**Kick-off: beach butt-collecting robot**

Three seaside towns want to try a battery-powered robot that finds cigarette butts on dry sand and collects them. Their crews now pick by hand, because machines that clean the whole beach take shells and living things as well. We are a young company and need the first units with those crews next season. Plan for ten a year. I expect changes after the first summer, so money sunk in tools must stay small. Build cost should be about €12,000 a unit.

What the crews need:

- It travels in a van space 1,150 mm long, 900 mm wide and 700 mm high. Two people lift it, so 35 kg at most.
- It drives at 0.5 m/s on loose sand, turns on the spot and clears 100 mm of seaweed and driftwood.
- It stays put on a 10 degree slipway with the power off.
- It runs on 24 V for one hour a charge. Plan on an average draw of 150 W.
- It gets butts down to 20 mm deep, anywhere in a strip 200 mm wide.
- It copes with butts caked in up to 200 g of damp sand, and leaves the loose sand on the beach.
- Where butts lie close together, it collects one every 15 s.
- It holds 80 butts and is emptied by hand, without tools.
- It works in sun, rain, salt and blown sand. The electronics need IP54.
- It has an emergency stop to ISO 13850. Nothing raised may drop when it is pressed.
- Bystanders should be able to see the working parts without reaching them from above.

Our workshop welds, machines, forms sheet and prints plastics. Regular suppliers cast, forge, extrude, mould plastics and rubber, cut gears, bend tube, stamp, coat and build circuit boards.

**Design reasoning**

I budget 30 kg, which is 294 N, or 74 N on each of four wheels. On the slipway 294 × sin 10° = 51 N pulls downhill. At a wheel radius of 150 mm that is 7.7 N m in all. The harder case is turning on the spot in loose sand, where I estimate 7.8 N m at each wheel, still to be tested.

**Wheels that turn on the spot in sand**

Tracks would spread the load, but they put rollers and links in the sand. I take bought balloon wheels, 300 mm across and 168 mm wide, with a 20 mm bore. Steering all four for a spot turn means swinging each by about 38 degrees. Each tyre would then sweep some 40 mm further inward, and there are only 10 mm between tyre and frame. So the robot steers by skidding, with no steering joints. There are no springs either: the soft tyres and some twist in the frame take up the ground.

Each wheel gets a sealed 24 V servo actuator with a 36:1 planetary gearbox, rated 8 N m at 40 rpm and limited to 12 N m. That gives π × 0.3 × 40/60 = 0.63 m/s. Motors in the middle with belts to the wheels would expose four belts to sand. The actuator is only 51 mm long, so it lies inside a 60 × 60 × 4 mm rail, in line with its axle, and gives its heat to the rail.

Three pins pass torque to the axle with play, so the gearbox carries no wheel load. One sealed two-row bearing does. The wheel's middle stands 74 mm outside it. Weight gives 5.5 N m there, and a skid force of 0.65 × 74 N at the tyre gives 7.2 N m. Together they make about 16 MPa in the 20 mm axle of 316 steel. Both rear actuators have spring-applied brakes, which stand out through the rail's inner wall: 0.24 N m × 36 = 8.6 N m each, against 3.8 N m asked on the slipway.

The rails are sawn 6063 tube. Bulkheads, belly plate and deck are 2 mm 5052 sheet, laser-cut and, where needed, folded. None of it needs a tool of its own. The rails' undersides stand 120 mm above the ground and the lowest bolt heads 111 mm.

**Getting down to the butt**

A sieve that swept a strip 200 mm wide and 20 mm deep at 0.5 m/s would move 2 litres of sand a second, with everything that lives in it. I pick butts singly, with two jaws that end in combs.

The jaws need to move up, down and sideways. The wheels do fore and aft. A fixed cross slide with a tall column running through it loses on height. The slide must clear the raised gripper, so it starts at about 360 mm, and it guides the column over some 100 mm. With the gripper down, the column's top stands at 460 mm. Raised by 278 mm it would stand at 738 mm, and the van allows 700. So the lift comes first: two fixed posts guide a beam over 278 mm, and the carriage runs 250 mm across on that beam.

A motor on the beam would add 0.64 kg to a moving load of about 1.6 kg. Instead both NEMA 23 steppers stay on the posts and drive one GT2 belt laid in an H. Turning the same way they shift the carriage; turning against each other they lift the beam. Together they give 50 N in steady work and 80 N at peak, against the lift's 16 N of weight with its load. Each has a 0.5 N m brake. On a pulley of 6.37 mm pitch radius the two hold 157 N when power is cut, so the beam stays up.

The jaws stand 51 mm ahead of the two 10 mm cross shafts, which are 40 mm apart. At the peak, 80 + 16 = 96 N on the combs becomes a couple of about 120 N on the shafts. With the direct load that is some 130 MPa at mid-span, which hardened steel bears. It also bends the shafts up to 1.5 mm in opposite directions, so the comb tips can swing about 14 mm. The beam is light in exchange, but whether the jaws still close on the butt is open; if not, the shafts must be thicker.

A sealed 2 N m servo drives the jaws through brass gears: 2 × 20/28 = 1.4 N m, about 1.3 after losses. Shared by two jaws 62 mm deep, this is 10 N at the tips. The gaps between comb teeth are 3 mm, so dry sand runs out and a butt stays.

The bin fills the nose's left corner and holds 0.35 litre. The raised combs pass 5 mm over its rim, open, and drop the butt. Magnets hold the bin, and it pulls straight down.

A stereo camera on the nose looks for butts ahead, and a wide-angle one looks down between the rails.

**Keeping sand and rain out**

Bellows cover all four guide shafts and breathe through mesh discs. The lower ones on the lift close to 31 mm, and the bought ones stop at 30. That sets the height of their seats on the posts' feet: 4 mm higher, they would have to close to 27 mm. The bridge that joins each of the lift's bushes to its slider is 17 mm deep and 30.5 mm high. At the lift's peak, with the gripper at the end of its travel, one bridge takes some 8 N m. That makes about 4 MPa, where sintered PA12 bears 25 to 30 in shear. The jaw gears lie in a closed chamber. The rails are not sealed; they drain, and the actuators in them are sealed themselves.

The controller board and vision computer sit in a gasketed box on the deck. Its 21 W leave through deck and lid: 0.1 m² at 10 W/m²K gives a rise of about 21 K. Leads enter through split frames with their plugs on. The gantry's leads run down clips on the posts. The servo's lead hangs in a loop between carriage and top beam, clear of the sand. Two relays in series, each on its own contact of the stop button, cut all drives and let the brakes close.

**What ten a year allows**

Injection tools for the shell or the gantry's odd-shaped pieces would swallow the cost aim, and next summer's changes would scrap them. The gantry's are sintered in PA12 powder, with bearing bores reamed afterwards. The shell would suit hand-laid laminate, but each skin then costs hours of hand work. I make it of flat facets, so that a mould can be welded from sheet, and have it rotationally moulded in PA6, 3 mm thick. Fifteen polycarbonate panes show the gripper at work. The plastic roof also lets the antenna under it receive.

**Assembly and service**

Each drive is built on the bench and enters its rail as one unit, held by four screws. The rails are joined by bulkheads and belly plate. Then come battery, gantry, electronics, wheels and shell. Camera and stop button unplug at the box, so the shell lifts off after four bolts. A roof hatch reaches the stop button's plug.

**Check**

- Size: met, about 1,015 × 794 × 630 mm over camera, wheel screws and nose, in a space of 1,150 × 900 × 700 mm.
- Mass: 30 kg by estimate; to be weighed.
- Speed: 0.63 m/s at the tyre at rated torque; with slip in loose sand, to be tested.
- Turning on the spot: to be tested. 7.8 against 8 N m rated is thin; the 12 N m limit is the reserve.
- Clearance: 111 mm on firm ground, less what the tyres sink in loose sand; to be tested.
- Slipway: the brakes are strong enough. With the weight shared evenly the rear tyres need a grip of about 0.35, and more with the nose downhill; to be tested on wet concrete.
- Run time: met on the planned draw, 24 V × 10 Ah = 240 Wh, or 1.6 h at 150 W against 1 h. The draw itself is to be measured.
- Depth: 28.3 mm with the jaws open and 31 mm shut. At the lift's peak the shafts bend 3 mm apart over their 40 mm, and both some 0.6 mm upward. The open front comb, 82 mm ahead of them, then rises 82 × 3/40 + 0.6 = 7 mm, which leaves 28.3 − 7 = 21 mm. With the lift's lower stops 8 mm higher it would be only 13 mm. The lift shafts and printed pieces bend too, which must be worked out and taken off before release. To be tested, above all in packed damp sand.
- Strip: met. With the gripper down the bin limits its travel to about 195 mm; with the 44 mm comb that covers about 239 mm, against 200.
- 200 g load: missed. The lift bears it, 50 N against 16 N, but the scoops hold only 30 ml. At about 1.8 g/ml such a lump fills some 110 ml, and the scoops must grow to hold that; the force at the tips, the way through the shell's floor and over the bin's rim, and the room in the bin then have to be worked out again.
- Loose sand: dry, it has 3 mm gaps to run through; how much stays in the scoops is to be tested.
- One butt every 15 s: about 10 s from 100 and 150 mm/s, before acceleration and the drive to the next butt; to be timed.
- Finding butts: to be tested with the cameras' software.
- Bin: about 100 butts by estimate, to be tested. Emptying without tools: met.
- Sun and salt: not shown. Heat under the panes adds to the box's 21 K and has to be worked out; the linear bushes and the belt idlers' bearings are plain steel and must become stainless.
- IP54 and ISO 13850: to be tested and assessed. Holding the lift: met, 157 N against 16. The jaws have no brake, so whether they keep their load is to be tested; if they don't, they need a closing spring.
- View and cover from above: met for gripper and gantry by panes and shell, missed at the wheels. They stand partly uncovered, and a turning tyre can draw a hand in under the shell. All four need fixed guards over the top and down to axle height in front and behind, out to the tyres' outer faces; these stay within the 794 mm of width. In 2 mm aluminium they weigh about 0.5 kg each. With 2 kg more, a turn on the spot asks 7.8 × 32/30 = 8.3 N m of each wheel, above the 8 N m rated. Still to be worked out are a fixing that gets past the 10 mm between tyre and frame, a shape so stiff that a leaning hand can't press it onto the tyre, and the drives' torque.
- Cost: not costed; to be added up against the €12,000 before release. The sheet-welded shell mould, printed pieces, stock tube and bent sheet serve it.
- First units next season: not shown; suppliers' lead times are to be asked, above all for the shell's mould.

Weak spots still open: the steppers run open loop, so a stall loses position until the next homing; encoders would cure that. A stone under one or two comb teeth can break them, so their thickness has to be worked out against the lift's peak. A full bin hangs on four small magnets and may shake loose on ruts, which is to be tested; failing that, it gets a catch. The computer's and lamp's two-way plugs are alike, and only their short leads keep them from being swapped; one must become another type.

I haven't yet drawn the changes named under 200 g load and cover from above into the model that follows. Both hold up its release: the second for safety, the first because the crews need it. The stainless bushes and bearings and the other type of plug aren't in the model yet either.

design.py (build123d, millimetres) builds the pieces and their assembly, and ends with product, the parts list, where each made piece names the folder of its shop programs. Its other words: bodies: what moves as one, the first standing still; joins: how the copies of a body hold; joints: a tree, each at 0 in the pose drawn; stops: copies that meet at the end of a range; couples: gears, screws, belts and cables; rolls: how it runs on the floor; springs: their two ends; cables: drawn only; order: each copy with the way it comes from, and how far; show: about six seconds of the product at work; along: threaded on before the wire is fixed; bends: pressed aside as the other moves; digs: goes into the ground; yearly: how many are made in a year; spec: the ratings, loads, sizes and flows of such a product; drives: what moves each axis; tools: tool points with their payload. Part 1 of 5:

FILE: design.py
"""BeachBot: a skid-steered rover on balloon tyres that combs cigarette butts out of the sand.

The nose points to -y, +x is the robot's left, and y = 0 lies at the front axle. Frame pieces that occur once share
the robot's origin; pieces that repeat or move have their own.
"""
import functools
import math

from build123d import *


LEFT, AFT, UP = Vector(1, 0, 0), Vector(0, 1, 0), Vector(0, 0, 1)
SIDES = (1, -1)
CUT = Mode.SUBTRACT
STANDING, HANGING = (Align.CENTER, Align.CENTER, Align.MIN), (Align.CENTER, Align.CENTER, Align.MAX)

# Fits and screw holes
PLAY = 0.2  # round a printed piece
GLUE_GAP, BOND_LINE = 0.3, 0.1  # on a glued seat's diameter; under a glued face
SLIP, PRESS = 0.05, 0.01  # on machined diameters
LEAD_IN = 0.5
CLEAR = {2.2: 2.6, 2.9: 3.3, 3: 3.4, 3.5: 4, 3.9: 4.3, 4: 4.5, 5: 5.5, 6: 6.6}
PILOT = {2.2: 1.7, 2.9: 2.3, 3.5: 2.7, 3.9: 3.1}  # for screws that form their thread in nylon
BUTTON_HEADS = {3: (5.7, 1.65, 2), 4: (7.6, 2.2, 2.5), 5: (9.5, 2.75, 3), 6: (10.5, 3.3, 4)}  # ISO 7380: across, high, key
PAN_HEADS = {2.2: (4.2, 1.8), 2.9: (5.5, 2.4), 3.5: (6.6, 2.9), 3.9: (7.4, 3.2)}
MAGNET_D, MAGNET_T, STRIKER = 8, 2, (30, 12, 1)
BUFFER_D, BUFFER_T = 6, 3
CIRCLIP, CIRCLIP_T, CIRCLIP_SLOT = (18, 3.9, 2.5, 2, 3.6), 1.2, 1.3  # DIN 471 for 19 mm: groove, lug, width, plier hole, gap
TIE, TIE_HEAD = (2.5, 1), (3.6, 5, 4.7)  # cable tie: wide, thick; its head: outward, along the strap, across
M4_WASHER, M4_THIN_NUT = (9, 4.3, 0.8), (7, 4, 2)
P_CLIP = (4, 10, 1.2, 10, 15)  # lead, width, band, from the lead to the screw and to the legs' end
SHEET, BEND_R = 2, 2

# Wheels
TRACK, WHEELBASE, AXLE_Z = 608, 480, 150
TYRE_SEAM = (146, 28)
TYRE_OUTLINE = [(48, 66), (52, 75), (62, 81.5), (78, 84), (105, 78), (128, 60.5), TYRE_SEAM, (AXLE_Z, 0)]  # radius, half width
TYRE_WALL, TYRE_INSIDE = 4, [(48, 47), (52, 66), (55.5, 73), (63.5, 77.5), (78, 80), (103.5, 74.5), (125, 58), (142, 27), (146, 0)]
TREAD_COUNT, TREAD_BASE, TREAD_SPAN, TREAD_DEPTH = 18, 24, (26.5, 4), 0.5  # triangles that point inward from each seam
VALVE_R, VALVE_D, VALVE_SEAT, VALVE_ANGLES = 80, 13, 81.5, (70, 200, 30, -20)
HUB_HALF, HUB_FLOOR, HUB_BARREL, HUB_BOSS = 56, 52, 44, 16
HUB_DISH = [(40, HUB_FLOOR), (44.5, 72), (47.5, 72), TYRE_OUTLINE[0], (HUB_BARREL, 48)]
HUB_RIBS, HUB_RIB_T, HUB_RIB_H, HUB_RIB_R, HUB_BOLTS, HUB_BOLT_R = 6, 3, 10, 15, 3, 31
CAP_D, CAP_L, CAP_R, CAP_BORE_L = 44, 32, 3, 28.5
CAP_KEYWAY, CAP_RELIEF = 12.8, (26.5, 3)  # DIN 6885, from the axis; a groove behind it takes the broach's chips
CAP_SLOT = (HUB_RIB_T + PLAY, HUB_RIB_H + 0.5)  # for each of the hub's ribs: wide, deep
END_WASHER = (18, 6.4, 1.6)  # ISO 7093

# Side rails
RAIL_X, RAIL, RAIL_WALL, RAIL_OVERHANG = 150, 60, 4, 45  # inner face; square tube
RAIL_BOTTOM, RAIL_TOP = AXLE_Z - RAIL / 2, AXLE_Z + RAIL / 2
PLUG_FLANGE, PLUG_DEPTH, PLUG_GRIP, PLUG_SCREW_IN, PLUG_SCREW_UP, PLUG_PITCH = 2, 12, 6, 7, 18, 30
RAIL_DRAIN_D, RAIL_DRAIN_PITCH = 8, 28  # two at the lowest line under each actuator

# Wheel drive, measured outward from the rail's inner face: a geared actuator in the rail, in line with its axle
ACTUATOR_D, ACTUATOR_L, ACTUATOR_PILOT, ACTUATOR_PCD, ACTUATOR_THREAD = 55, 51, (42, 1.5), 48, 6
ACTUATOR_AT, ACTUATOR_SOCKET = RAIL - RAIL_WALL, (2, 18, 11)  # its face; the recess in its back: from the axis, wide, deep
WHEEL_BRAKE, BRAKE_HOLE = (40, 30), 41  # on the back of each rear actuator, and through the rail's inner wall
OUTPUT_FLANGE, DRIVE_PIN, DRIVE_PINS, DRIVE_PCD = (27, 2.5), (4, 4), 3, 19
BEARING = (20, 27, 42, 16)  # sealed two-row 3004: bore, inner ring, outside, width
AXLE_D, SLEEVE_D, COLLAR_AT, BEARING_AT = 20, 25, 59, 64
SPACER_BORE, END_FLOAT = 37, 0.1
SPACER_L = BEARING_AT - ACTUATOR_AT - ACTUATOR_PILOT[1] - END_FLOAT
WHEEL_AT = TRACK / 2 - RAIL_X
SLEEVE_AT = BEARING_AT + BEARING[3]
SLEEVE_L = WHEEL_AT - HUB_HALF - SLEEVE_AT
AXLE_END, AXLE_THREAD = WHEEL_AT + HUB_HALF + CAP_BORE_L, 14  # the end screw clamps the cap's floor on the axle's end
KEY_L, HUB_KEY = 20, (6, 3.5, AXLE_END - 14)  # DIN 6885 A: side, depth in the shaft, middle
HOUSING, HOUSING_T, HOUSING_R, HOUSING_PITCH = (66, 60), 6, 6, (52, 40)
SPIGOT_D, SPIGOT_L, LIP_D, LIP_T = 56, RAIL_WALL, 30, 1.5
HOUSING_L = SLEEVE_AT + LIP_T - RAIL  # from the rail to the end of its nose
RAIL_BORE_L = RAIL_WALL + ACTUATOR_L + 0.5
COVER_D, COVER_T, COVER_SPIGOT, COVER_PCD = 54, 4, (32, 3), 44  # over a front actuator's plug
V_RING = (24, 33, 37, 6, 0.6)  # V-25A: bore, body, lip, fitted width, the lip's preload
DRIVE_LEAD_D, DRIVE_LEAD_AT, RAIL_GROMMET = 5, (85, 10), (20, 26)  # along the rail and above the axle; hole, flange
BRAKED_LEAD_D = 6

# Tray
TRAY_Y = (145, WHEELBASE - 145)  # inner faces of the bulkheads
BULKHEAD_LEG, BULKHEAD_SCREW_AT, BULKHEAD_PITCH = 30, 20, 36
SEAM_X, SEAM = 130, (0.6, 0.3)  # the lines down a bulkhead's ends are engraved, wide and deep
BELLY_END, BELLY_R, TAILBOARD = 521, 30, (290, 58)
SWITCH_X, SWITCH_BUSH, SWITCH_BODY, SWITCH_TERMINALS = -108, (12, 11), (32, 20, 20), (20, 12)
BELLY_SCREW_Y = (20, 180, WHEELBASE - 180, WHEELBASE - 20)
DECK, DECK_SCREW = (328, 194), (158, 80)
BATTERY, BATTERY_Y, BATTERY_OUTLET, BATTERY_INLET = (190, 110, 70), 417, (-20, 30), (40, 30)
BATTERY_CLIP_AT = [(-66, 0), (66, -12)]
SHOE_LAP, SHOE_WALL, SHOE_BOSS_D, SHOE_PITCH = 15, 3, 9, 80

# Electronics box, measured from the middle of the deck's top
BOX, BOX_WALL, BOX_BOSS_D, BOX_STOP_D, BOX_R = (290, 175, 62), 3, 13, 7, 7
GASKET_T, GASKET_SQUEEZE, GASKET_W = 3, 1, 5  # closed-cell foam under and over the wall; the screws draw up against stops
# Leads go in with their plugs on, through a cut-out that a split frame with slit inserts then seals.
ENTRY_Z, ENTRY_PITCH, ENTRY_RIM, ENTRY_T, ENTRY_SCREW_OUT, ENTRY_BOSS = 31, (19, 17), (12.5, 8), 11, 6.5, (8, 7)
ENTRY_GASKET = (0.5, 4)  # its edges, from the inserts
ENTRY_BORE_PITCH, LAMP_WIRE_D = 7, 1.4  # in an insert with two bores
ENTRIES = {  # x, the wall, and each column's upper and lower insert; every lead and every loose wire has a bore of its own diameter
    "Front": (-69, -1, [({"right stepper": 5}, {"lift home": 3}), ({"front right": 5}, {"servo": 4}), ({"left stepper": 5}, {"cross home": 3, "bin": 3}),
                        ({"front left": 5}, {"lamp plus": LAMP_WIRE_D, "lamp minus": LAMP_WIRE_D}), ({"antenna": 3}, {"down camera": 3.5})]),
    "Rear": (-100, 1, [({"supply": 8}, {}), ({"rear right": BRAKED_LEAD_D}, {"rear left": BRAKED_LEAD_D})]),
}
BREATHER_X, BREATHER_HEAD, BREATHER_THREAD, BREATHER_NUT = 15, (17, 6), (12, 10), (15, 3)  # the box breathes through this membrane alone
M12_Z, NETWORK_X, STOP_SOCKET_X = 36, 108, -40
M12_FLANGE, M12_TAIL, M12_NUT, M12_DEPTH = (20, 4), (16, 15), (19, 3), 9  # M12 panel socket; insert and contacts are left out
M12_THREAD, M12_PLUG_L = (12, 8.5), 55
LEAD_D, NOSE_GROMMET_SIZE, GROMMET_SLIT = 4, (16, 22), 0.2  # hole, flange; a grommet is slit, and goes round its lead once the plug is through
BOARD, BOARD_T, BOARD_X, BOARD_PITCH, STANDOFF_L = (120, 140), 1.6, -70, (110, 130), 8
SOCKETS = {  # the first pin row's middle on the controller board
    "right stepper": (-37, -55), "lift home": (-18, -55), "servo": (1, -55), "left stepper": (20, -55), "cross home": (39, -55),
    "bin": (52, -55), "lamp": (43, -44), "front right": (43, -28), "front left": (43, -9), "rear left": (43, 14), "rear right": (43, 41),
    "computer": (30, 62), "stop": (-33, 62), "supply": (-15, 36), "usb": (8, 30),
}
COMPUTER, COMPUTER_AT, COMPUTER_PITCH = (90, 110, 48), (81, 15), (70, 90)

# Gantry: two posts, a lift beam between them, and one belt in an H
POST_DEPTH, POST_W, POST_WALL, POST_Z = 50, 32, 4, (115, 540)  # channel, open inward
POST_X, POST_REAR = RAIL_X + POST_W / 2, -RAIL_OVERHANG - PLUG_FLANGE
POST_FRONT = POST_REAR - POST_DEPTH
POST_PITCH, FOOT_SCREW_Z, BEAM_SCREW_Z, PULLEY_HOLE = 16, 122, (507, 531), 22  # the screws clear the web
BRACKET, BRACKET_T, BRACKET_POST_HOLES, BRACKET_RAIL_HOLES = 50, 5, (20, 40), (19, 31)
GUIDE_X, GUIDE_Y, GUIDE_D, GUIDE_Z = 164.5, -82, 8, (124, 555)
CROSS_Y, CROSS_Z, CROSS_PITCH, CROSS_D, CROSS_HALF = -121, 302, 40, 10, 194
SHAFT_SHIM, BEAM_SLOT = (10, 5.1, 0.5), 2  # shims (DIN 988) and slots set the beams' lengths to the posts
STRUT, STRUT_AT, STRUT_SEAT = (10, 6, 293), (-77, 322), 5  # a tube beside the belt, in shimmed seats, takes its pull between the sliders
LIFT_BUSH, CROSS_BUSH = (GUIDE_D, 15, 24), (CROSS_D, 19, 55)  # LM8UU and LM10LUU, in bores that are reamed right through
BUSH_CAP, BUSH_CAP_HOLE, BUSH_CAP_EAR = (18, 1.5), 10, (13, 6)  # shuts a lift bush in: outside, thickness of lip and ear; to its screw, wide
BUSH_GROOVES, BUSH_RELIEF = 44, 26  # an LM10LUU is held by circlips in its own two grooves, so far over both; room round them
BUSH_SPACER, SHAFT_FLOAT = (14, 10, 7.5), 0.6  # the lower cross shaft floats in its seats until the carriage has placed it
# Bellows are welded from rings of film, and each cuff is tied on a spigot. Their folds work between 31 and 313 mm on the lift, where they
# are solid at 20 and taut at 420, and between 34.5 and 284.5 mm across, where they are solid at 14 and taut at 430
LIFT_BELLOWS, CROSS_BELLOWS = (9.5, 21, 40, BUSH_CAP[0]), (11.5, 28, 28, CROSS_BUSH[1])  # inside, outside, folds, spigot
FILM, CUFF, CUFF_T, CUFF_GRIP = 0.25, 5, 0.5, 0.4  # a cuff's bore is so much under its spigot
# Each bellows breathes through an air way in one of its spigots, and a mesh over the way's mouth keeps the sand out
AIR_WAY_D, AIR_WAY_IN, VENT_MOUTH, VENT_ASIDE, VENT = 2, 2, (4, 1.5), 1.5, (8, 0.2)  # the way lies inside the spigot's rim, and its mouth aside of it
FOOT_VENT_Z, FOOT_VENT_RECESS = 133.5, 0.5  # the slider passes over it
LIFT_RANGE, CROSS_REACH, GRIPPER_X = (-143, 135), 125, -37
BELT_Y, BELT_Z, STEPPER_Z, FOOT_IDLER_Z = -60, 318, 519, 134
IDLER_FLANGE, IDLER_FACE, IDLER_SLEEVE = (18, 1), 6.5, (4, 8, 9.5)  # sleeve: bore, outside, length
IDLER_SEAT_Y = BELT_Y - IDLER_SLEEVE[2] / 2
SLIDER_X, SLIDER_WEB, SLIDER_PLATE, SLIDER_BACK, SLIDER_RIB = 142, 7.5, 8, -72, (158, 8, 19)  # rib: from x, thick, high
SLIDER_Z, SLIDER_TOP, SLIDER_END_X, SLIDER_END_W = (270, 334), 355, (192, 198), 26
SLIDER_BUSH_D, SLIDER_BUSH_Z = 20, (324.5, 370.5)
LEDGE_X, BUFFER_AT, SENSOR_AT = 139, (145.5, -88), (145, -78)
FOOT_LIP, FOOT_TOP, HEAD_PLUG, HEAD_LID = 3, 139, 5, 3
HEAD_SEAT, BELLOWS_ROOM, HEAD_WALL = 552, 23, 2  # the upper bellows ends in a cup over the post
SENSOR_D, SENSOR_L, SENSOR_GAP = 6, 60, 4
FILL_SENSOR, FILL_SENSOR_AT, FILL_SENSOR_TILT, SENSOR_LUG = (12, 45), (116, -119), 11, 14  # looks down into the bin while the gripper digs
TOP_BEAM_Z, TOP_BEAM_T, TOP_BEAM_FLANGE = (498, 541), 5, 25
MAST_X, MAST, ANTENNA = 125, (10, 20, 22), (25, 25, 7)
STEPPER, STEPPER_L, STEPPER_PITCH, STEPPER_BOSS, STEPPER_SHAFT = 56.4, 41, 47.14, (38.1, 1.6), (6.35, 21, 5.85, 15)  # NEMA 23
STEPPER_FLANGE, STEPPER_HOLE, STEPPER_RELIEF, BRAKE, STEPPER_SOCKET = 5, 5.1, 9.6, (46, 25), (18, 8, 28)  # socket: wide, long, from the axis
GT2 = {"pitch": 2, "width": 6, "back": 0.38, "land": 0.25, "tooth": [(0.3, 0.7), (0.62, 0)]}
STEPPER_PULLEY = {"belt": GT2, "teeth": 20, "face": 7, "flange": (16, 1), "hub": (16, 7), "bore": STEPPER_SHAFT[0], "screw": 3, "flat": STEPPER_SHAFT[2]}
PITCH_R = STEPPER_PULLEY["teeth"] * GT2["pitch"] / math.tau
IDLER_X, IDLER_RISE = GUIDE_X - 2 * PITCH_R, 6 + PITCH_R  # idlers on the lift beam
HOOD, HOOD_WALL, HOOD_DEPTH, HOOD_EAR, HOOD_SCREW_DROP, HOOD_THREAD = 63, 3, 36, (14, 10), 9, 6  # only a cover; its ears are wide and long
# Each stepper sits on a metal plate that gives its heat to the post. A jack screw in the plate's lug stands on the post's end and tightens
# the belt to 38 N, which is half of what the motor's shaft bears
MOTOR_PLATE, MOTOR_PLATE_T, MOTOR_TAB, MOTOR_LUG = HOOD - 2 * HOOD_WALL, 6, (28, 61), (27, 6, 10)  # tab: wide, to its end; lug: from the axis, thick, long
MOTOR_SLOTS, MOTOR_PLATE_R, TENSION_TRAVEL, JACK_IN, JACK_L = (39, 53), 5, 4, 2.5, 20
CARRIAGE_L, CARRIAGE_T, LUG_W, LUG_BOTTOM, LUG_END = 41, 26, 28, 298, -47
CLAMP_T, CLAMP_PITCH, CARRIAGE_MAGNET, CARRIAGE_CLIP_X = 3, 16, (9, -114), -10
CLIP_Z, CLIP, CLIP_RISE = (420, 300), (16, 14, 6), 5  # length, clear width and height
LEAD_ARM, LEAD_ARM_END, LEAD_ARM_PAD, BEAM_CLIP_X = (-4, 17), -25, (14, 16), -70  # the servo's lead hangs from the top beam

# Gripper, measured from midway between the jaw pivots
GRIPPER_Y, PIVOT_Z, PIVOT_HALF = -172, 174, 10
COLUMN, COLUMN_WALL, COLUMN_Z, PLATE_T = 50, 3, (-14, 162), 1.5
COLUMN_HALF = COLUMN / 2 - PLATE_T
COLUMN_BOSS_D, COLUMN_BOSS_Y, SIDE_SCREW_Z = 6, 21.5, (12, 83, 154)
MOUNT_PITCH, MOUNT_PAD, MOUNT_PILOT = 38, (14, 20), (16, 3)
SOLE_X, SOLE_SLOT = 20, (28, 4.5, 21)  # a slot for each jaw: wide, from y, to y
SOCKET, SOCKET_AT, SOCKET_NIPPLE, SOCKET_SCREW_Z = (18, 14, 19), (11, 18), 6, 32
MODULE, JAW_TEETH, SERVO_TEETH, BACKLASH, GEAR_X = 1, 20, 28, 0.2, (17, 22.5)
# The gears lie in a shut chamber. Its wall is reamed for both jaw gears and for the servo's collar, and so holds their centres
WALL_X, CHAMBER_Z, CHAMBER_WALL, FAR_WALL_TOP = (13.8, 16.8), (-12, 40.5), 2, 5
JOURNALS, JAW_SQUARE, JAW_GEAR_T = (10, 4), 5, 6  # each jaw gear is one piece with its shaft
MESH_TURN = 90 / JAW_TEETH  # teeth stand a quarter pitch off the square, so that two like gears mesh
SERVO_ANGLE, SERVO_X, SERVO_ROOM = 81, 3.6, 0.5
SERVO_CASE, SERVO_OFFSET, SERVO_UP, SERVO_DOWN = (40.4, 20), 10.1, 10, 26.7  # standard hobby servo
SERVO_EARS, SERVO_PITCH, SERVO_COLLAR, SPLINE = (54.5, 2.5), (49.5, 10), (13, 1.6), (5.9, 3.8, 25)
SERVO_HOLE, SERVO_WASHER = 4.4, (7, 3.2, 0.5)
JAW_OPEN, JAW_HUB, JAW_GAP, JAW_ROOM = 28, (10, 27), 0.3, 1.2
NECK_W, NECK_Y, JAW_HEAD_W, JAW_HEAD_Z, CHEEK_T = 34, (-1.5, 3.5), 52, (-46, -30), 3
SCOOP_AT, SCOOP_R, SCOOP_INSIDE_R, SCOOP_DROP = (9, -39), 23, 14.5, 4
COMB_W, COMB_TEETH, COMB_TOOTH, TIP_T, TIP_ANGLE = 44, 9, 2.2, 1.5, 35

# Camera arm and bin
ARM_X, ARM_Y, ARM_Z, ARM_WALL, ARM_FOOT = (15, 138), (4, 36), (169, 190), 2, (16, 8)  # it ends clear of the cover's way out
ARM_SLOTS, ARM_SLOT_PITCH, LAMP_AT = 10, 6, (21, 178)
ARM_SCREW_Y, ARM_DRAINS, ARM_DRAIN_D = (15, 29), (24, 80, 120), 4
DOWN_CAMERA_X, DOWN_CAMERA, DOWN_LENS, DOWN_CAMERA_PITCH = 45, (26, 7), (14, 10.5), 20
BIN_OUTLINE = [(100, -221), (134, -221), (194, -173), (194, -138), (100, -138)]  # 0.35 litre fill the nose's corner
BIN_Z, BIN_WALL, BIN_STEP = (176, 242), 2, (144, 181)  # beyond the step its floor lies higher
# The bin is pulled straight down by its sump. Pushed up into the cradle's corner, it is drawn by magnets into two flared seats
BIN_PADS, BIN_PAD_Z, BIN_SEAT_DEPTH, BIN_MAGNET_PITCH = [(118, -215, 0), (188, -156, 90)], 238, 4, 16  # x, y, turn
BIN_PLAY, CRADLE_WALL, CRADLE_X, CRADLE_FOOT = 1, 3, 84, (10, 14)
CRADLE_FEET = [((88, -228), (104, -228)), ((201, -160), (201, -146))]  # two screws in each
SUMP_AT, SUMP, SUMP_Z, SUMP_BEAD, DRAIN_W, DRAIN_PITCH = (113, -161), (26, 24), 163, 2, 3, 6

# Front camera and stop button
CAMERA, CAMERA_Z, CAMERA_R, CAMERA_PITCH = (80, 38, 27), 291, 6, 45
CAMERA_FACE, LENSES = (63, 20, 1.5), (-23, -6, 17)
CAMERA_PORT, CAMERA_CAP, PORT_L, PLUG_L, CAMERA_GROMMET = (-5, 18), (10, 18), 20, 23, (-60, -11)
STOP_Y, STOP_HOLE, STOP_DEPTH, STOP_RISE, STOP_BODY, STOP_NUT = 668, 22.3, 47, 39, (22, 13), (29, 6)  # on the tail
MOUNTS = [(side * 190, y) for side in SIDES for y in (100, WHEELBASE - 100)]
PAD, INSERT, INSERT_COLLAR = (20, 2.5), (24, 1.5), (9, 10)
BOLT_TUBE, BOLT_TUBE_HOLE = (10, 6, 60), 10.2  # leads each shell bolt's force through the hollow rail

# Shell: corners of the left half; the right half mirrors them
SHELL_WALL = 3
SHELL_Z = RAIL_TOP + 2  # lower edge
SIDE_X = 210  # flat wall behind the tyres
BLEND = 6  # a crease is rounded over this width on each side
CORNERS = {
    "peak": (0, -232, 630), "brow": (157, -284, 406), "temple": (226, -165, 555), "cheek": (243, -247, 350),
    "chin": (0, -268, SHELL_Z), "jaw": (133, -233, SHELL_Z), "heel": (214, -168, SHELL_Z),
    "crown": (130, 136, 592), "ear": (228, 54, 532), "shoulder": (192, 260, 563), "hip": (178, 515, 497),
    "arch1": (280, -55, 376), "arch2": (281, 97, 375), "dip": (273, 232, 322), "arch3": (281, 400, 374), "haunch": (277, 520, 380),
    "well1": (SIDE_X, -90, 299), "well2": (SIDE_X, 215, 303), "well3": (SIDE_X, 322, 293), "well4": (SIDE_X, 570, 298),
    "sill1": (SIDE_X, -100, SHELL_Z), "sill2": (SIDE_X, 545, SHELL_Z),
    "rump": (0, 625, 462), "tail": (72, 712, 385), "stern": (70, 630, SHELL_Z),
}
SIDE_FACETS = [
    "peak brow temple", "brow cheek temple", "temple cheek ear", "temple ear crown", "peak temple crown",
    "brow chin jaw cheek", "cheek jaw heel", "cheek heel well1", "heel sill1 well1",
    "cheek arch1 ear", "ear arch1 arch2", "ear arch2 shoulder", "ear shoulder crown", "shoulder arch2 arch3", "arch2 dip arch3",
    "shoulder arch3 hip", "hip arch3 haunch", "hip haunch tail", "hip tail rump",
    "cheek well1 arch1", "arch1 well1 arch2", "arch2 well1 well2", "arch2 well2 dip", "dip well2 well3", "dip well3 arch3",
    "arch3 well3 well4", "arch3 well4 haunch", "haunch well4 tail", "tail well4 stern", "well4 sill2 stern",
    "sill1 sill2 well4 well3 well2 well1",
]
MIDDLE_FACETS = [  # these run across the centre line
    "brow peak", "chin brow", "peak crown", "crown shoulder", "shoulder hip", "hip rump", "rump tail", "tail stern",
    "stern sill2 sill1 heel jaw chin",
]
ROUTER_TILT = 44  # of the angle plate
CUTTER_FROM = {"roof": UP, "side": UP.rotate(Axis.Y, ROUTER_TILT), "nose": UP.rotate(Axis.X, ROUTER_TILT), "chin": -UP.rotate(Axis.X, -ROUTER_TILT)}
# Windows: facet, width of the bar along each of its edges, and the side that the cutter comes from
WINDOWS = {
    "upper front": ("brow peak", (15, 15, 14), "nose"),
    "lower front": ("chin brow", (14, 12, 14), "chin"),
    "roof": ("peak crown", (13, 14, 13), "roof"),
    "brow": ("peak brow temple", (13, 13, 14), "nose"),
    "temple": ("brow cheek temple", (13, 13, 20), "nose"),
    "cheek": ("brow chin jaw cheek", None, "chin"),
    "side": ("temple cheek ear", (28, 12, 19), "side"),
    "quarter": ("temple ear crown", (18, 24, 13), "roof"),
    "roof side": ("peak temple crown", (16, 14, 14), "roof"),
}
CHEEK_WINDOW = [(139, 338), (207, 355), (158, 382)]  # x, z
WINDOW_SILL = 335  # lower edge of the lower front window
WINDOW_R = 2.5
PANE_T, PANE_LAP, TAPE_T, TAPE_IN = 1.5, 6, 1.1, 0.5  # foam tape lets pane and shell move apart
HATCH_Y, HATCH_SIZE, HATCH_T, HATCH_LAP = 432, (204, 136), 3, 16  # in the roof
COAMING_H, COAMING_T, COAMING_FLANGE, COAMING_PAD = 7, 5, 2.5, 14  # rain runs round it, and off the hatch's skirt
SKIRT, SKIRT_T, SKIRT_PLAY = 5.5, 2, 0.4
FLOOR_OPENING = [(-154, -204), (-154, -218), (-128, -222), (134, -222), (195, -174), (195, -141), (203, -141), (203, 42),
                 (168, 42), (168, 535), (55, 605), (-55, 605), (-168, 535), (-168, 42), (-203, 42), (-203, -163)]
FLOOR_R, FLOOR_CUT = 4, 9  # where the opening's first corner lets the open jaws pass, it is cut on into the wall's foot


# Features that many pieces share

def seat(at, out, x_dir=None):
    """A place whose z points out of the work, as a screw's head does."""
    return Location(Plane(at, x_dir=x_dir, z_dir=out))


def both(points, out):
    """Seats on the left side, then their mirror images."""
    return [seat((side * x, y, z), (side * out.X, out.Y, out.Z)) for side in SIDES for x, y, z in points]


def on_side(seats, side=1):
    return [place for place in seats if place.position.X * side > 0]


def grid(pitch, z=0, y=0):
    return [Pos(a * pitch[0] / 2, y + b * pitch[1] / 2, z) for a in SIDES for b in SIDES]


def ring_of(d, count, z=0, start=0):
    return [Rot(0, 0, start + k * 360 / count) * Pos(d / 2, 0, z) for k in range(count)]


def within(frames, places):
    return [frame * place for frame in frames for place in places]


FLIP = Rot(180, 0, 0)


def block(x, y, z, mode=Mode.ADD):
    """A box between three pairs of limits."""
    with Locations((min(x), min(y), min(z))):
        Box(*(abs(b - a) for a, b in (x, y, z)), align=Align.MIN, mode=mode)


def boss(places, d, length, mode=Mode.ADD):
    with Locations(*places):
        Cylinder(d / 2, length, align=STANDING, mode=mode)


def holes(seats, d, depth, below=0):
    with Locations(*[place * Pos(0, 0, -below) for place in seats]):
        Cylinder(d / 2, depth, align=HANGING, mode=CUT)


def bore(seats, d, depth):
    """A hole with a lead-in at its mouth."""
    holes(seats, d, depth)
    with Locations(*seats):
        Cone(d / 2, d / 2 + LEAD_IN, LEAD_IN, align=HANGING, mode=CUT)


def outline(*points):
    """A half section in radius and height, to be revolved."""
    return Face(Wire.make_polygon([(r, 0, z) for r, z in points]))


def rim(part, end):
    """The outer edges of a piece's lowest (0) or highest (-1) face."""
    return part.faces().filter_by(Plane.XY).sort_by(Axis.Z)[end].outer_wire().edges()


def mirrored(left):
    with BuildPart() as right:
        mirror(left, about=Plane.YZ)
    return right.part


# Belts: wheels are (centre, pitch radius) in the order of travel; the radius is negative where the belt's back runs on it

def belt_path(wheels):
    """For each wheel: centre, radius, the belt's heading as it arrives, length of the wrap and of the run that follows."""
    pairs = list(zip(wheels, wheels[1:] + wheels[:1]))
    headings = [math.atan2((b - a).Y, (b - a).X) + math.asin((r - q) / (b - a).length) for (a, r), (b, q) in pairs]
    return [(a, r, headings[k - 1], abs(r) * (math.copysign(1, r) * (headings[k] - headings[k - 1]) % math.tau),
             math.sqrt((b - a).length ** 2 - (r - q) ** 2)) for k, ((a, r), (b, q)) in enumerate(pairs)]


def belt_length(path):
    return sum(wrap + run for *_, wrap, run in path)


def belt_point(path, s, h):
    """The point that lies s along the belt and h toward its back."""
    s %= belt_length(path)
    for centre, r, heading, wrap, run in path:
        if s <= wrap + run:
            a = heading + min(s, wrap) / r
            return centre + Vector(math.sin(a), -math.cos(a)) * (r + h) + Vector(math.cos(a), math.sin(a)) * max(s - wrap, 0)
        s -= wrap + run


def groove_turn(path, k, tooth):
    """Turns wheel k so that its grooves take the belt, which has a tooth so far along it."""
    _, r, heading, _, _ = path[k]
    return Rot(0, 0, math.degrees(heading + (tooth - belt_length(path[:k])) / r) - 90)


def tooth_outline(belt, room=0):
    half = [(u + room, belt["land"] + depth + room * bool(depth)) for u, depth in belt["tooth"]]
    return [(-u, depth) for u, depth in half[::-1]] + half


def pitch_radius(pulley):
    return pulley["teeth"] * pulley["belt"]["pitch"] / math.tau


def hub_middle(pulley):
    return pulley["face"] / 2 + pulley["flange"][1] + pulley["hub"][1] / 2


def set_screw_seats(pulley, length=0):
    """One screw on the shaft's flat and a second beside it; without a length, their holes' mouths."""
    r = pulley["bore"] / 2
    tips = [(-LEFT, pulley["flat"] - r), (AFT, r)]
    return [seat(out * (tip + length if length else pulley["hub"][0] / 2) + UP * hub_middle(pulley), out) for out, tip in tips]


H_LEG = [(IDLER_X, BELT_Z - IDLER_RISE, -PITCH_R), (GUIDE_X, FOOT_IDLER_Z, PITCH_R), (GUIDE_X, STEPPER_Z, PITCH_R), (IDLER_X, BELT_Z + IDLER_RISE, -PITCH_R)]
H_BELT = belt_path([(Vector(side * x, z), r) for side in SIDES for x, z, r in H_LEG[::side]])
H_TEETH = int(belt_length(H_BELT) / GT2["pitch"]) - 1
H_END = (belt_length(H_BELT) - (H_TEETH - 1) * GT2["pitch"]) / 2  # from the middle of the clamp to the first tooth
H_TOOTH = GRIPPER_X - IDLER_X + H_END
CLAMP_Z = BELT_Z - IDLER_RISE + PITCH_R  # the lower run's pitch line


# The shell's facets

def across(p):
    return Vector(-p.X, p.Y, p.Z)


def normal(points):
    return sum(((b - points[0]).cross(c - points[0]) for b, c in zip(points[1:], points[2:])), Vector()).normalized()


def onto(points, p, way):
    """Where the line through p along way meets the plane of the points."""
    p, way, n = Vector(p), Vector(way), normal(points)
    return p + way * ((points[0] - p).dot(n) / way.dot(n))


def facet(names):
    """A facet's corners, anticlockwise from outside."""
    at = {name: Vector(p) for name, p in CORNERS.items()}
    at["jaw"] = onto([at["brow"], at["chin"], at["cheek"]], at["jaw"], (0, 1, 0))  # keeps the cheek flat
    points = [at[name] for name in names.split()]
    return points + [across(p) for p in points[::-1] if p.X] if names in MIDDLE_FACETS else points


def inset(points, bars):
    """The outline that lies bars[k] inside the edge that starts at corner k."""
    n, out = normal(points), []
    for k, p in enumerate(points):
        a, b = n.cross(p - points[k - 1]).normalized(), n.cross(points[(k + 1) % len(points)] - p).normalized()
        c = a.dot(b)
        out.append(p + (a * (bars[k - 1] - c * bars[k]) + b * (bars[k] - c * bars[k - 1])) / (1 - c * c))
    return out


@functools.cache
def shell_body(depth=0):
    """The faceted body with its rounded creases; with a depth, the room that lies so far under the skin."""
    left = [facet(f) for f in SIDE_FACETS]
    flats = left + [[across(p) for p in f[::-1]] for f in left] + [facet(f) for f in MIDDLE_FACETS]
    key = lambda *points: tuple(round(v, 3) + 0 for p in points for v in p)
    near = lambda v, p: v + (p - v) * min(0.72, 1.2 * BLEND / (p - v).length)
    faces, edges, fans = [], {}, {}
    for f in flats:
        n, q = normal(f), inset(f, [BLEND] * len(f))
        faces.append(Face(Wire.make_polygon([p - n * depth for p in q])))
        for k in range(len(f)):
            edges[key(f[k - 1], f[k])] = (f[k - 1], f[k], q[k - 1], q[k], n)
    for a, b, qa, qb, n in edges.values():
        _, _, rb, ra, m = edges[key(b, a)]
        way, sink = (b - a).normalized(), [n * depth, (n + m) * (depth / (1 + n.dot(m))), m * depth]
        arcs = [[q, a + way * ((q + r) / 2 - a).dot(way), r] for q, r in ((qa, ra), (qb, rb))]
        rows = [[p - s for p, s in zip(arc, sink)] for arc in arcs]
        if key(a) < key(b):
            faces.append(Face.make_bezier_surface(rows))  # the crease
        fans.setdefault(key(a), []).append((rows[0], n))
    for corner, fan in fans.items():  # the corners, where the creases run together
        sink = Vector()
        for _, n in fan * 12:  # settles where it lies as deep under each facet
            sink += n * (depth - sink.dot(n)) / 4
        rings = [[near(Vector(corner) - sink, p) for p in arc] for arc, _ in fan]
        tip = sum((ring[1] for ring in rings), Vector()) / len(fan)
        faces += [Face.make_bezier_surface([arc, ring, [tip] * 3]) for (arc, _), ring in zip(fan, rings)]
    return Solid(Shell(faces)).fix()


def window(name, side=1):
    """A window's corners on the skin, and the side that it is cut from."""
    names, bars, routed = WINDOWS[name]
    f, way = facet(names), CUTTER_FROM[routed]
    points = inset(f, bars) if bars else [onto(f, (x, 0, z), (0, 1, 0)) for x, z in CHEEK_WINDOW]
    if name == "lower front":
        tip, a, b = points
        sill = tip + (a - tip) * ((WINDOW_SILL - tip.Z) / (a.Z - tip.Z))
        points = [sill, a, b, across(sill)]
    return (points, way) if side > 0 else ([across(p) for p in points[::-1]], across(way))


def facet_plane(names, y=None, z=None, x=0):
    """A plane on the skin of a middle facet, at the given y or z."""
    f = facet(names)
    origin = onto(f, (x, y, 0), (0, 0, 1)) if z is None else onto(f, (x, 0, z), (0, 1, 0))
    return Plane(origin, x_dir=(1, 0, 0), z_dir=normal(f))


def openings():
    """All that is routed out of the shell: corners on the skin, the cutter's side, corner radius, depth."""
    cuts = [(*window(name, side), WINDOW_R, SHELL_WALL) for name in WINDOWS for side in ((1,) if WINDOWS[name][0] in MIDDLE_FACETS else (1, -1))]
    w, l = (size / 2 - HATCH_LAP for size in HATCH_SIZE)
    roof = facet_plane("shoulder hip", y=HATCH_Y)
    cuts.append(([roof.from_local_coords(p) for p in ((-w, -l), (w, -l), (w, l), (-w, l))], UP, FLOOR_R, SHELL_WALL))
    cuts.append(([Vector(x, y, SHELL_Z) for x, y in FLOOR_OPENING[::-1]], -UP, FLOOR_R, FLOOR_CUT))
    return cuts


def opening_face(points, way, radius):
    """An opening as the cutter sees it, in a plane through the origin."""
    face = Face(Wire.make_polygon([p - way * p.dot(way) for p in points]))
    return face.fillet_2d(radius, face.vertices())


def opening_cutter(points, way, radius, depth):
    skin = Plane(points[0], z_dir=normal(points))
    with BuildPart() as cutter:
        extrude(opening_face(points, way, radius), amount=1000, dir=way, both=True)
        split(bisect_by=skin.offset(1), keep=Keep.BOTTOM)
        split(bisect_by=skin.offset(-depth - 1), keep=Keep.TOP)
    return cutter.part


def pane_place(name, side=1, depth=SHELL_WALL + TAPE_T, thickness=PANE_T):
    """So deep inside the skin; a right pane is the left one turned over."""
    points, _ = window(name)
    n, way = normal(points), (points[1] - points[0]).normalized()
    if side > 0:
        return seat(points[0] - n * (depth + thickness), n, way)
    return seat(across(points[0] - n * depth), -across(n), across(way))


def pane_places(name, *layer):
    return [pane_place(name, side, *layer) for side in (SIDES[:1] if WINDOWS[name][0] in MIDDLE_FACETS else SIDES)]


def tape_places(name):
    return pane_places(name, SHELL_WALL, TAPE_T)


# Places: wheel drives (z outward, x toward the tray)
CORNER_NAMES = ("front left", "rear left", "front right", "rear right")
DRIVES = [seat((side * RAIL_X, y, AXLE_Z), LEFT * side, -AFT if y else AFT) for side in SIDES for y in (0, WHEELBASE)]
WHEELS = within(DRIVES, [Pos(0, 0, WHEEL_AT)])
TYRES = [wheel * Rot(0, 0, angle) for wheel, angle in zip(WHEELS, VALVE_ANGLES)]
HUB_BOLT_RING = ring_of(2 * HUB_BOLT_R, HUB_BOLTS)
END_WASHERS = within(WHEELS, [Pos(0, 0, HUB_HALF + CAP_L)])
END_SCREWS = within(END_WASHERS, [Pos(0, 0, END_WASHER[2])])
HUB_KEYS = within(DRIVES, [seat((AXLE_D / 2 - HUB_KEY[1], 0, HUB_KEY[2]), LEFT, UP)])
HOUSINGS = within(DRIVES, [Pos(0, 0, RAIL)])
HOUSING_SCREWS = within(HOUSINGS, grid(HOUSING_PITCH, HOUSING_T))
COVER_RING = within(ring_of(COVER_PCD, 3, -COVER_T), [FLIP])
FRONT_DRIVES, REAR_DRIVES = DRIVES[::2], DRIVES[1::2]
COVER_SCREWS = within(FRONT_DRIVES, COVER_RING)
ACTUATORS = within(DRIVES, [Pos(0, 0, ACTUATOR_AT)])
ACTUATOR_RING = ring_of(ACTUATOR_PCD, 6)
ACTUATOR_SEATS = within([Pos(0, 0, HOUSING_L)], ACTUATOR_RING)
ACTUATOR_SCREWS = within(HOUSINGS, ACTUATOR_SEATS)
RAIL_GROMMETS = [seat(drive.position + Plane(drive).x_dir * DRIVE_LEAD_AT[0] + UP * DRIVE_LEAD_AT[1], -Plane(drive).z_dir, -UP) for drive in FRONT_DRIVES]
RAIL_DRAINS = both([(RAIL_X + (RAIL + v * RAIL_DRAIN_PITCH) / 2, y, RAIL_BOTTOM) for y in (0, WHEELBASE) for v in SIDES], -UP)

# Places: chassis
FRONT_PLUGS, REAR_PLUGS = ([seat((side * (RAIL_X + RAIL / 2), y, AXLE_Z), out, LEFT * side) for side in SIDES]
                           for y, out in ((-RAIL_OVERHANG, -AFT), (WHEELBASE + RAIL_OVERHANG, AFT)))
FRONT_PLUG_SCREWS, REAR_PLUG_SCREWS = (both([(RAIL_X + RAIL, y, AXLE_Z - PLUG_SCREW_UP)], LEFT)
                                       for y in (PLUG_SCREW_IN - RAIL_OVERHANG, WHEELBASE + RAIL_OVERHANG - PLUG_SCREW_IN))
BULKHEADS = [seat((0, y, AXLE_Z), out, LEFT) for y, out in zip(TRAY_Y, (-AFT, AFT))]
BULKHEAD_SEATS = [seat((side * (RAIL_X - SHEET), v * BULKHEAD_PITCH / 2, BULKHEAD_SCREW_AT), -LEFT * side) for side in SIDES for v in SIDES]
BULKHEAD_SCREWS = within(BULKHEADS, BULKHEAD_SEATS)
BELLY_Z = RAIL_BOTTOM - SHEET
BELLY_SCREWS = both([(RAIL_X + RAIL / 2, y, BELLY_Z) for y in BELLY_SCREW_Y], -UP)
MOUNT_BOLTS = [seat((x, y, RAIL_TOP - RAIL_WALL - BOLT_TUBE[2]), -UP) for x, y in MOUNTS]
MAIN_SWITCH = seat((SWITCH_X, BELLY_END + BEND_R + SHEET, AXLE_Z), AFT, LEFT)
CHARGE_SOCKET = Pos(-2 * SWITCH_X, 0, 0) * MAIN_SWITCH
BATTERY_PLACE = Pos(0, BATTERY_Y, RAIL_BOTTOM)
BATTERY_CLIPS = [BATTERY_PLACE * Pos(x, y, BATTERY[2]) for x, y in BATTERY_CLIP_AT]
SHOES = [BATTERY_PLACE * Rot(0, 0, turn) * Pos(BATTERY[0] / 2, 0, 0) for turn in (0, 180)]
SHOE_BOSSES = [Pos(PLAY + SHOE_BOSS_D / 2, v * SHOE_PITCH / 2, 0) for v in SIDES]
SHOE_SCREWS = within(SHOES, within(SHOE_BOSSES, [Pos(0, 0, -SHEET) * FLIP]))
ARM_SCREWS = [Pos(RAIL_X + ARM_FOOT[0] / 2, y, RAIL_TOP + ARM_FOOT[1]) for y in ARM_SCREW_Y]
DOWN_CAMERA_PLACE = Pos(DOWN_CAMERA_X, sum(ARM_Y) / 2, ARM_Z[0] + 0.5 + DOWN_LENS[1])
DOWN_CAMERA_SEATS = [Pos(v * DOWN_CAMERA_PITCH / 2, v * DOWN_CAMERA_PITCH / 2, DOWN_CAMERA[1]) for v in SIDES]
DOWN_CAMERA_SCREWS = within([DOWN_CAMERA_PLACE], DOWN_CAMERA_SEATS)
LAMP = seat((LAMP_AT[0], ARM_Y[0] + ARM_WALL + 1, LAMP_AT[1]), -AFT)

# Places: deck and electronics box, from the middle of the deck's top
ON_DECK = Pos(0, WHEELBASE / 2, RAIL_TOP + SHEET)
UNDER_DECK = [Pos(0, 0, -SHEET) * FLIP]
DECK_SEATS = grid([2 * v for v in DECK_SCREW])
BOX_BOSSES = [Pos(a * (BOX[0] / 2 - BOX_R), b * (BOX[1] / 2 - BOX_R)) for a in (1, 0, -1) for b in (1, 0, -1) if a or b]
STANDOFF_SEATS = within([Pos(BOARD_X, 0)], grid(BOARD_PITCH))
COMPUTER_SEATS = within([Pos(*COMPUTER_AT)], grid(COMPUTER_PITCH))
ENTRY_SEATS = {name: seat((x, v * BOX[1] / 2, ENTRY_Z), AFT * v, -LEFT * v) for name, (x, v, _) in ENTRIES.items()}
ENTRY_WINDOWS = {name: (len(columns) * ENTRY_PITCH[0], 2 * ENTRY_PITCH[1]) for name, (*_, columns) in ENTRIES.items()}
ENTRY_SCREW_SEATS = {name: grid((w + 2 * ENTRY_SCREW_OUT, h), ENTRY_T - PAN_HEADS[3.5][1]) for name, (w, h) in ENTRY_WINDOWS.items()}
ENTRY_WAYS = {name: {lead: (Pos(v * (((len(columns) - 1) / 2 - k) * ENTRY_PITCH[0] + ((len(insert) - 1) / 2 - n) * ENTRY_BORE_PITCH), (0.5 - row) * ENTRY_PITCH[1]), d)
                     for k, column in enumerate(columns) for row, insert in enumerate(column) for n, (lead, d) in enumerate(insert.items())}
              for name, (_, v, columns) in ENTRIES.items()}
ENTRY_SCREWS = [ON_DECK * place * screw for name, place in ENTRY_SEATS.items() for screw in ENTRY_SCREW_SEATS[name]]
M12_SEATS = [seat((x, v * BOX[1] / 2, M12_Z), AFT * v, LEFT) for v, x in ((-1, NETWORK_X), (1, STOP_SOCKET_X))]  # the shell's two leads unplug here
BREATHER_SEAT = seat((BREATHER_X, BOX[1] / 2, M12_Z), AFT, LEFT)
DECK_SCREWS, STANDOFFS = within([ON_DECK], DECK_SEATS), within([ON_DECK], STANDOFF_SEATS)
BOX_SCREWS, STANDOFF_SCREWS, COMPUTER_SCREWS = (within([ON_DECK], within(seats, UNDER_DECK)) for seats in (BOX_BOSSES, STANDOFF_SEATS, COMPUTER_SEATS))
LID_SCREWS = within([ON_DECK * Pos(0, 0, BOX[2] + SHEET)], BOX_BOSSES)
BOARD_PLACE = ON_DECK * Pos(BOARD_X, 0, STANDOFF_L)
BOARD_SCREWS = within([BOARD_PLACE], grid(BOARD_PITCH, BOARD_T))
M12_SOCKETS = within([ON_DECK], M12_SEATS) + [CHARGE_SOCKET]
M12_NUTS = [place * Pos(0, 0, -panel) * FLIP for place, panel in zip(M12_SOCKETS, (BOX_WALL, BOX_WALL, SHEET))]
M12_PLUGS = within(M12_SOCKETS, [Pos(0, 0, M12_FLANGE[1])])

# Places: gantry
POSTS = {side: seat((side * (RAIL_X + POST_W), POST_REAR - POST_DEPTH / 2, POST_Z[0]), UP, AFT * side) for side in SIDES}
FOOT_SCREWS = both([(POST_X + v * POST_PITCH / 2, POST_FRONT, FOOT_SCREW_Z) for v in SIDES], -AFT)
BEAM_SCREWS, HEAD_SCREWS = (both([(x, POST_FRONT - TOP_BEAM_T, z) for x in xs for z in BEAM_SCREW_Z], -AFT)
                            for xs in ([GUIDE_X + v * POST_PITCH / 2 for v in SIDES], [(LEDGE_X + RAIL_X) / 2]))
PLUG_SEATS = [Pos(POST_X - RAIL_X - RAIL / 2, v * PLUG_PITCH / 2, PLUG_FLANGE - PLUG_GRIP) * FLIP for v in SIDES]
POST_SCREWS = within(FRONT_PLUGS, PLUG_SEATS)
BRACKETS = [Pos(side * POST_X, POST_REAR, RAIL_TOP) for side in SIDES]
BRACKET_UPRIGHT, BRACKET_FLAT = [seat((0, BRACKET_T, v), AFT) for v in BRACKET_POST_HOLES], [Pos(0, v, BRACKET_T) for v in BRACKET_RAIL_HOLES]
BRACKET_POST_SCREWS, BRACKET_RAIL_SCREWS = within(BRACKETS, BRACKET_UPRIGHT), within(BRACKETS, BRACKET_FLAT)
BELT_PLANE = seat((0, BELT_Y, 0), -AFT, LEFT)
BELT_WHEELS = [BELT_PLANE * Pos(H_BELT[k][0]) * groove_turn(H_BELT, k, H_TOOTH) for k in range(len(H_BELT))]

FOOT_IDLERS, STEPPER_PULLEYS, BEAM_IDLERS = ([BELT_WHEELS[k] for k in ks] for ks in ((1, 6), (2, 5), (0, 3, 7, 4)))
FOOT_IDLER_SCREWS, BEAM_IDLER_SCREWS = (within(idlers, [Pos(0, 0, -IDLER_SLEEVE[2] / 2) * FLIP]) for idlers in (FOOT_IDLERS, BEAM_IDLERS))
STEPPERS = [seat((side * GUIDE_X, POST_REAR + MOTOR_PLATE_T, STEPPER_Z), -AFT, LEFT) for side in SIDES]
STEPPERS_ON_POSTS = within(STEPPERS, [Pos(0, 0, MOTOR_PLATE_T) * FLIP])
STEPPER_SHAFTS = within(STEPPER_PULLEYS, [Pos(0, 0, BELT_Y - POST_REAR - MOTOR_PLATE_T)])
STEPPER_SET_SCREWS = within(within(STEPPER_PULLEYS, [FLIP]), set_screw_seats(STEPPER_PULLEY, 5))
STEPPER_SEATS = within(grid((STEPPER_PITCH, STEPPER_PITCH), -STEPPER_FLANGE), [FLIP])
STEPPER_SCREWS = within(STEPPERS, STEPPER_SEATS)
PLATE_WASHERS = within(STEPPERS, [Pos(0, -v, 0) * FLIP for v in MOTOR_SLOTS])
PLATE_SCREWS = within(PLATE_WASHERS, [Pos(0, 0, M4_WASHER[2])])
JACK_SEAT = seat((0, MOTOR_LUG[0] + MOTOR_LUG[1], MOTOR_PLATE_T + JACK_IN), AFT, LEFT)
JACK_NUTS, JACK_SCREWS = within(STEPPERS, [JACK_SEAT]), both([(GUIDE_X, POST_REAR - JACK_IN, POST_Z[1] + JACK_L)], UP)
HOOD_SEATS = both([(HOOD / 2, -HOOD_SCREW_DROP, MOTOR_PLATE_T / 2)], LEFT)
HOOD_THREADS, HOOD_SCREWS = within(HOOD_SEATS, [Pos(0, 0, -HOOD_WALL)]), within(STEPPERS, HOOD_SEATS)


def on_guides(z, out=UP):
    return both([(GUIDE_X, GUIDE_Y, z)], out)


def on_cross_shafts(x, out=LEFT):
    return [seat((x, CROSS_Y, CROSS_Z + v * CROSS_PITCH / 2), out) for v in SIDES]


BUSH_CAPS = [seat((side * GUIDE_X, GUIDE_Y, z), out, AFT) for z, out in zip(SLIDER_BUSH_Z, (-UP, UP)) for side in SIDES]
BUSH_CAP_SEAT, BUSH_CAP_L = Pos(BUSH_CAP_EAR[0], 0, BUSH_CAP[1]), CUFF + BUSH_CAP[1]
BUSH_CAP_SCREWS = within(BUSH_CAPS, [BUSH_CAP_SEAT])
LIFT_BUSHES = within(BUSH_CAPS, [Pos(0, 0, CUFF - LIFT_BUSH[2])])
BUSH_SPACERS = on_guides(SLIDER_BUSH_Z[0] - CUFF + LIFT_BUSH[2])
CROSS_BUSHES = on_cross_shafts(GRIPPER_X - CROSS_BUSH[2] / 2)
CROSS_CIRCLIPS = [seat((GRIPPER_X + side * (BUSH_GROOVES / 2 - CIRCLIP_SLOT), CROSS_Y, CROSS_Z + v * CROSS_PITCH / 2), LEFT * side, UP * v) for side in SIDES for v in SIDES]
SHAFT_SCREWS = [place for side in SIDES for place in on_cross_shafts(side * SLIDER_END_X[1], LEFT * side)]
SHAFT_SHIMS = [place for side in SIDES for place in on_cross_shafts(side * CROSS_HALF, LEFT * side)]
STRUT_SEATS, STRUT_SHIMS = both([(SLIDER_X, *STRUT_AT)], -LEFT), both([(STRUT[2] / 2, *STRUT_AT)], LEFT)


def lift_cuffs(z):
    """The x of a cuff's place points to the head of its tie."""
    return [seat((side * GUIDE_X, GUIDE_Y, z), UP, (side, 1, 0)) for side in SIDES]


def cross_cuffs(side):
    return [seat((side * SLIDER_END_X[0], CROSS_Y, CROSS_Z + v * CROSS_PITCH / 2), -LEFT * side, UP * v) for v in SIDES]


CAP_CUFF_Z, CROSS_SPAN = (SLIDER_BUSH_Z[0] - BUSH_CAP[1], SLIDER_BUSH_Z[1] + BUSH_CAP[1]), SLIDER_END_X[0] - CROSS_BUSH[2] / 2 + CUFF
BELLOWS = {  # name: size, length as drawn, the two ends' bodies, places
    "Lower bellows": (LIFT_BELLOWS, CAP_CUFF_Z[0] - FOOT_TOP, "chassis", "lift beam", lift_cuffs(FOOT_TOP)),
    "Upper bellows": (LIFT_BELLOWS, HEAD_SEAT - CAP_CUFF_Z[1], "lift beam", "chassis", lift_cuffs(CAP_CUFF_Z[1])),
    "Left bellows": (CROSS_BELLOWS, CROSS_SPAN - GRIPPER_X, "lift beam", "carriage", cross_cuffs(1)),
    "Right bellows": (CROSS_BELLOWS, CROSS_SPAN + GRIPPER_X, "lift beam", "carriage", cross_cuffs(-1)),
}
TIES = {name: [place * Pos(0, 0, z) for z in (CUFF / 2, length - CUFF / 2) for place in places] for name, (_, length, *_, places) in BELLOWS.items()}
LIFT_AIR_X, CROSS_AIR_Y = GUIDE_X - LIFT_BELLOWS[3] / 2 + AIR_WAY_IN, CROSS_Y + CROSS_BELLOWS[3] / 2 - AIR_WAY_IN
FOOT_VENTS = both([(RAIL_X + FOOT_VENT_RECESS, GUIDE_Y, FOOT_VENT_Z)], -LEFT)
HEAD_VENTS = both([(LIFT_AIR_X - VENT_ASIDE, GUIDE_Y, HEAD_SEAT + HEAD_LID)], UP)
SLIDER_VENTS = both([(SLIDER_END_X[1], CROSS_AIR_Y + VENT_ASIDE, CROSS_Z + v * CROSS_PITCH / 2) for v in SIDES], LEFT)
LEDGE_TOP, PILLAR_BOTTOM = SLIDER_Z[0] + LIFT_RANGE[0] - BUFFER_T, SLIDER_TOP + LIFT_RANGE[1] + BUFFER_T
FOOT_BUFFERS, HEAD_BUFFERS = both([(*BUFFER_AT, LEDGE_TOP)], UP), both([(*BUFFER_AT, PILLAR_BOTTOM)], -UP)
SLIDER_BUFFERS = both([(SLIDER_X, BUFFER_AT[1], (LUG_BOTTOM + CLAMP_Z) / 2)], -LEFT)
CARRIAGE_TOP = CROSS_Z + (CROSS_PITCH + CARRIAGE_T) / 2
LIFT_SENSORS = both([(*SENSOR_AT, SLIDER_TOP + LIFT_RANGE[1] + SENSOR_GAP)], UP)
CROSS_SENSOR = Pos(CROSS_REACH + CARRIAGE_MAGNET[0], CARRIAGE_MAGNET[1], CARRIAGE_TOP + LIFT_RANGE[1] + SENSOR_GAP)
SLIDER_MAGNETS = both([(SLIDER_X + MAGNET_D / 2 + 1.5, SENSOR_AT[1], SLIDER_TOP)], UP)
FILL_SENSOR_PLACE = Pos(*FILL_SENSOR_AT, TOP_BEAM_Z[0]) * Rot(-FILL_SENSOR_TILT, 0, 0)
ANTENNA_PLACE = Pos(MAST_X, POST_FRONT + TOP_BEAM_FLANGE / 2, TOP_BEAM_Z[1] + MAST[2])
POST_CLIPS = [seat((side * POST_X, POST_REAR, z), AFT, -UP) for side in SIDES for z in CLIP_Z]
BEAM_CLIP = seat((BEAM_CLIP_X, POST_FRONT + TOP_BEAM_FLANGE / 2, TOP_BEAM_Z[1]), UP, -LEFT)
ARM_P_CLIP = seat((0, LEAD_ARM_END, TOP_BEAM_Z[1] - LEAD_ARM_PAD[1] / 2), AFT, LEFT)
ON_P_CLIP = Pos(P_CLIP[3], 0, 2 * P_CLIP[2])

# Places: carriage and gripper
CARRIAGE = Pos(GRIPPER_X, 0, 0)
CLAMP_SEATS = [Pos(0, BELT_Y + v * CLAMP_PITCH / 2, CLAMP_Z + GT2["land"] + CLAMP_T) for v in SIDES]
MOUNT_Y = GRIPPER_Y + COLUMN / 2
MOUNT_SEATS = [seat((side * MOUNT_PITCH / 2, MOUNT_Y + 8, CROSS_Z), AFT) for side in SIDES]
CARRIAGE_MAGNET_SEAT = Pos(*CARRIAGE_MAGNET, CARRIAGE_TOP)
CARRIAGE_CLIP = CARRIAGE * seat((CARRIAGE_CLIP_X, CROSS_Y, CARRIAGE_TOP), UP, AFT)
LUG_P_CLIP = seat((LUG_W / 4 - P_CLIP[3], LUG_END, (LUG_BOTTOM + CLAMP_Z - GT2["back"]) / 2), AFT, LEFT)
P_CLIPS = [CARRIAGE * LUG_P_CLIP, ARM_P_CLIP]
P_CLIP_SCREWS = within(P_CLIPS, [ON_P_CLIP])
CLAMP_SCREWS, MOUNT_SCREWS = within([CARRIAGE], CLAMP_SEATS), within([CARRIAGE], MOUNT_SEATS)
GRIPPER = Pos(GRIPPER_X, GRIPPER_Y, PIVOT_Z)
JAWS = [GRIPPER * Rot(0, 0, turn) * Pos(0, -PIVOT_HALF, 0) for turn in (0, 180)]
PIVOTS = [seat((0, -v * PIVOT_HALF, 0), LEFT, AFT) for v in SIDES]
JAW_GEARS = [GRIPPER * pivot * Rot(0, 0, MESH_TURN) for pivot in PIVOTS]
SIDE_HOLES = [(v * COLUMN_BOSS_Y, z) for v in SIDES for z in SIDE_SCREW_Z]
SIDE_SEATS = both([(COLUMN / 2, y, z) for y, z in SIDE_HOLES], LEFT)
SOLE_SEATS = both([(SOLE_X, v * COLUMN_BOSS_Y, COLUMN_Z[0] - PLATE_T) for v in SIDES], -UP)
SOCKET_SEAT = seat((-COLUMN / 2 - 2, COLUMN_BOSS_Y, SOCKET_SCREW_Z), -LEFT)
TO_SERVO = Vector(0, math.cos(math.radians(SERVO_ANGLE)), math.sin(math.radians(SERVO_ANGLE)))
SERVO_AXIS = Vector(SERVO_X, -PIVOT_HALF, 0) + TO_SERVO * (MODULE * (JAW_TEETH + SERVO_TEETH) / 2)
SERVO_SEAT = seat(SERVO_AXIS, LEFT, UP)
SERVO_MIDDLE = Pos(SERVO_CASE[0] / 2 - SERVO_OFFSET, 0, 0)
SERVO_EAR_SEATS = within([SERVO_MIDDLE], within(grid(SERVO_PITCH), [FLIP]))
SPLINE_TOP = SERVO_UP + SERVO_COLLAR[1] + SPLINE[1]
SERVO_OUTPUT = GRIPPER * seat(SERVO_AXIS, LEFT, -TO_SERVO) * Rot(0, 0, -MESH_TURN * JAW_TEETH / SERVO_TEETH)
GEAR_SCREW = SERVO_OUTPUT * Pos(0, 0, SPLINE_TOP + 2)
SIDE_SCREWS, SOLE_SCREWS = within([GRIPPER], SIDE_SEATS), within([GRIPPER], SOLE_SEATS)
SERVO_WASHERS = within([GRIPPER * SERVO_SEAT], SERVO_EAR_SEATS)
SERVO_SCREWS = within(SERVO_WASHERS, [Pos(0, 0, SERVO_WASHER[2])])

# Places: on the shell
CAMERA_PLACE = Location(facet_plane("chin brow", z=CAMERA_Z))
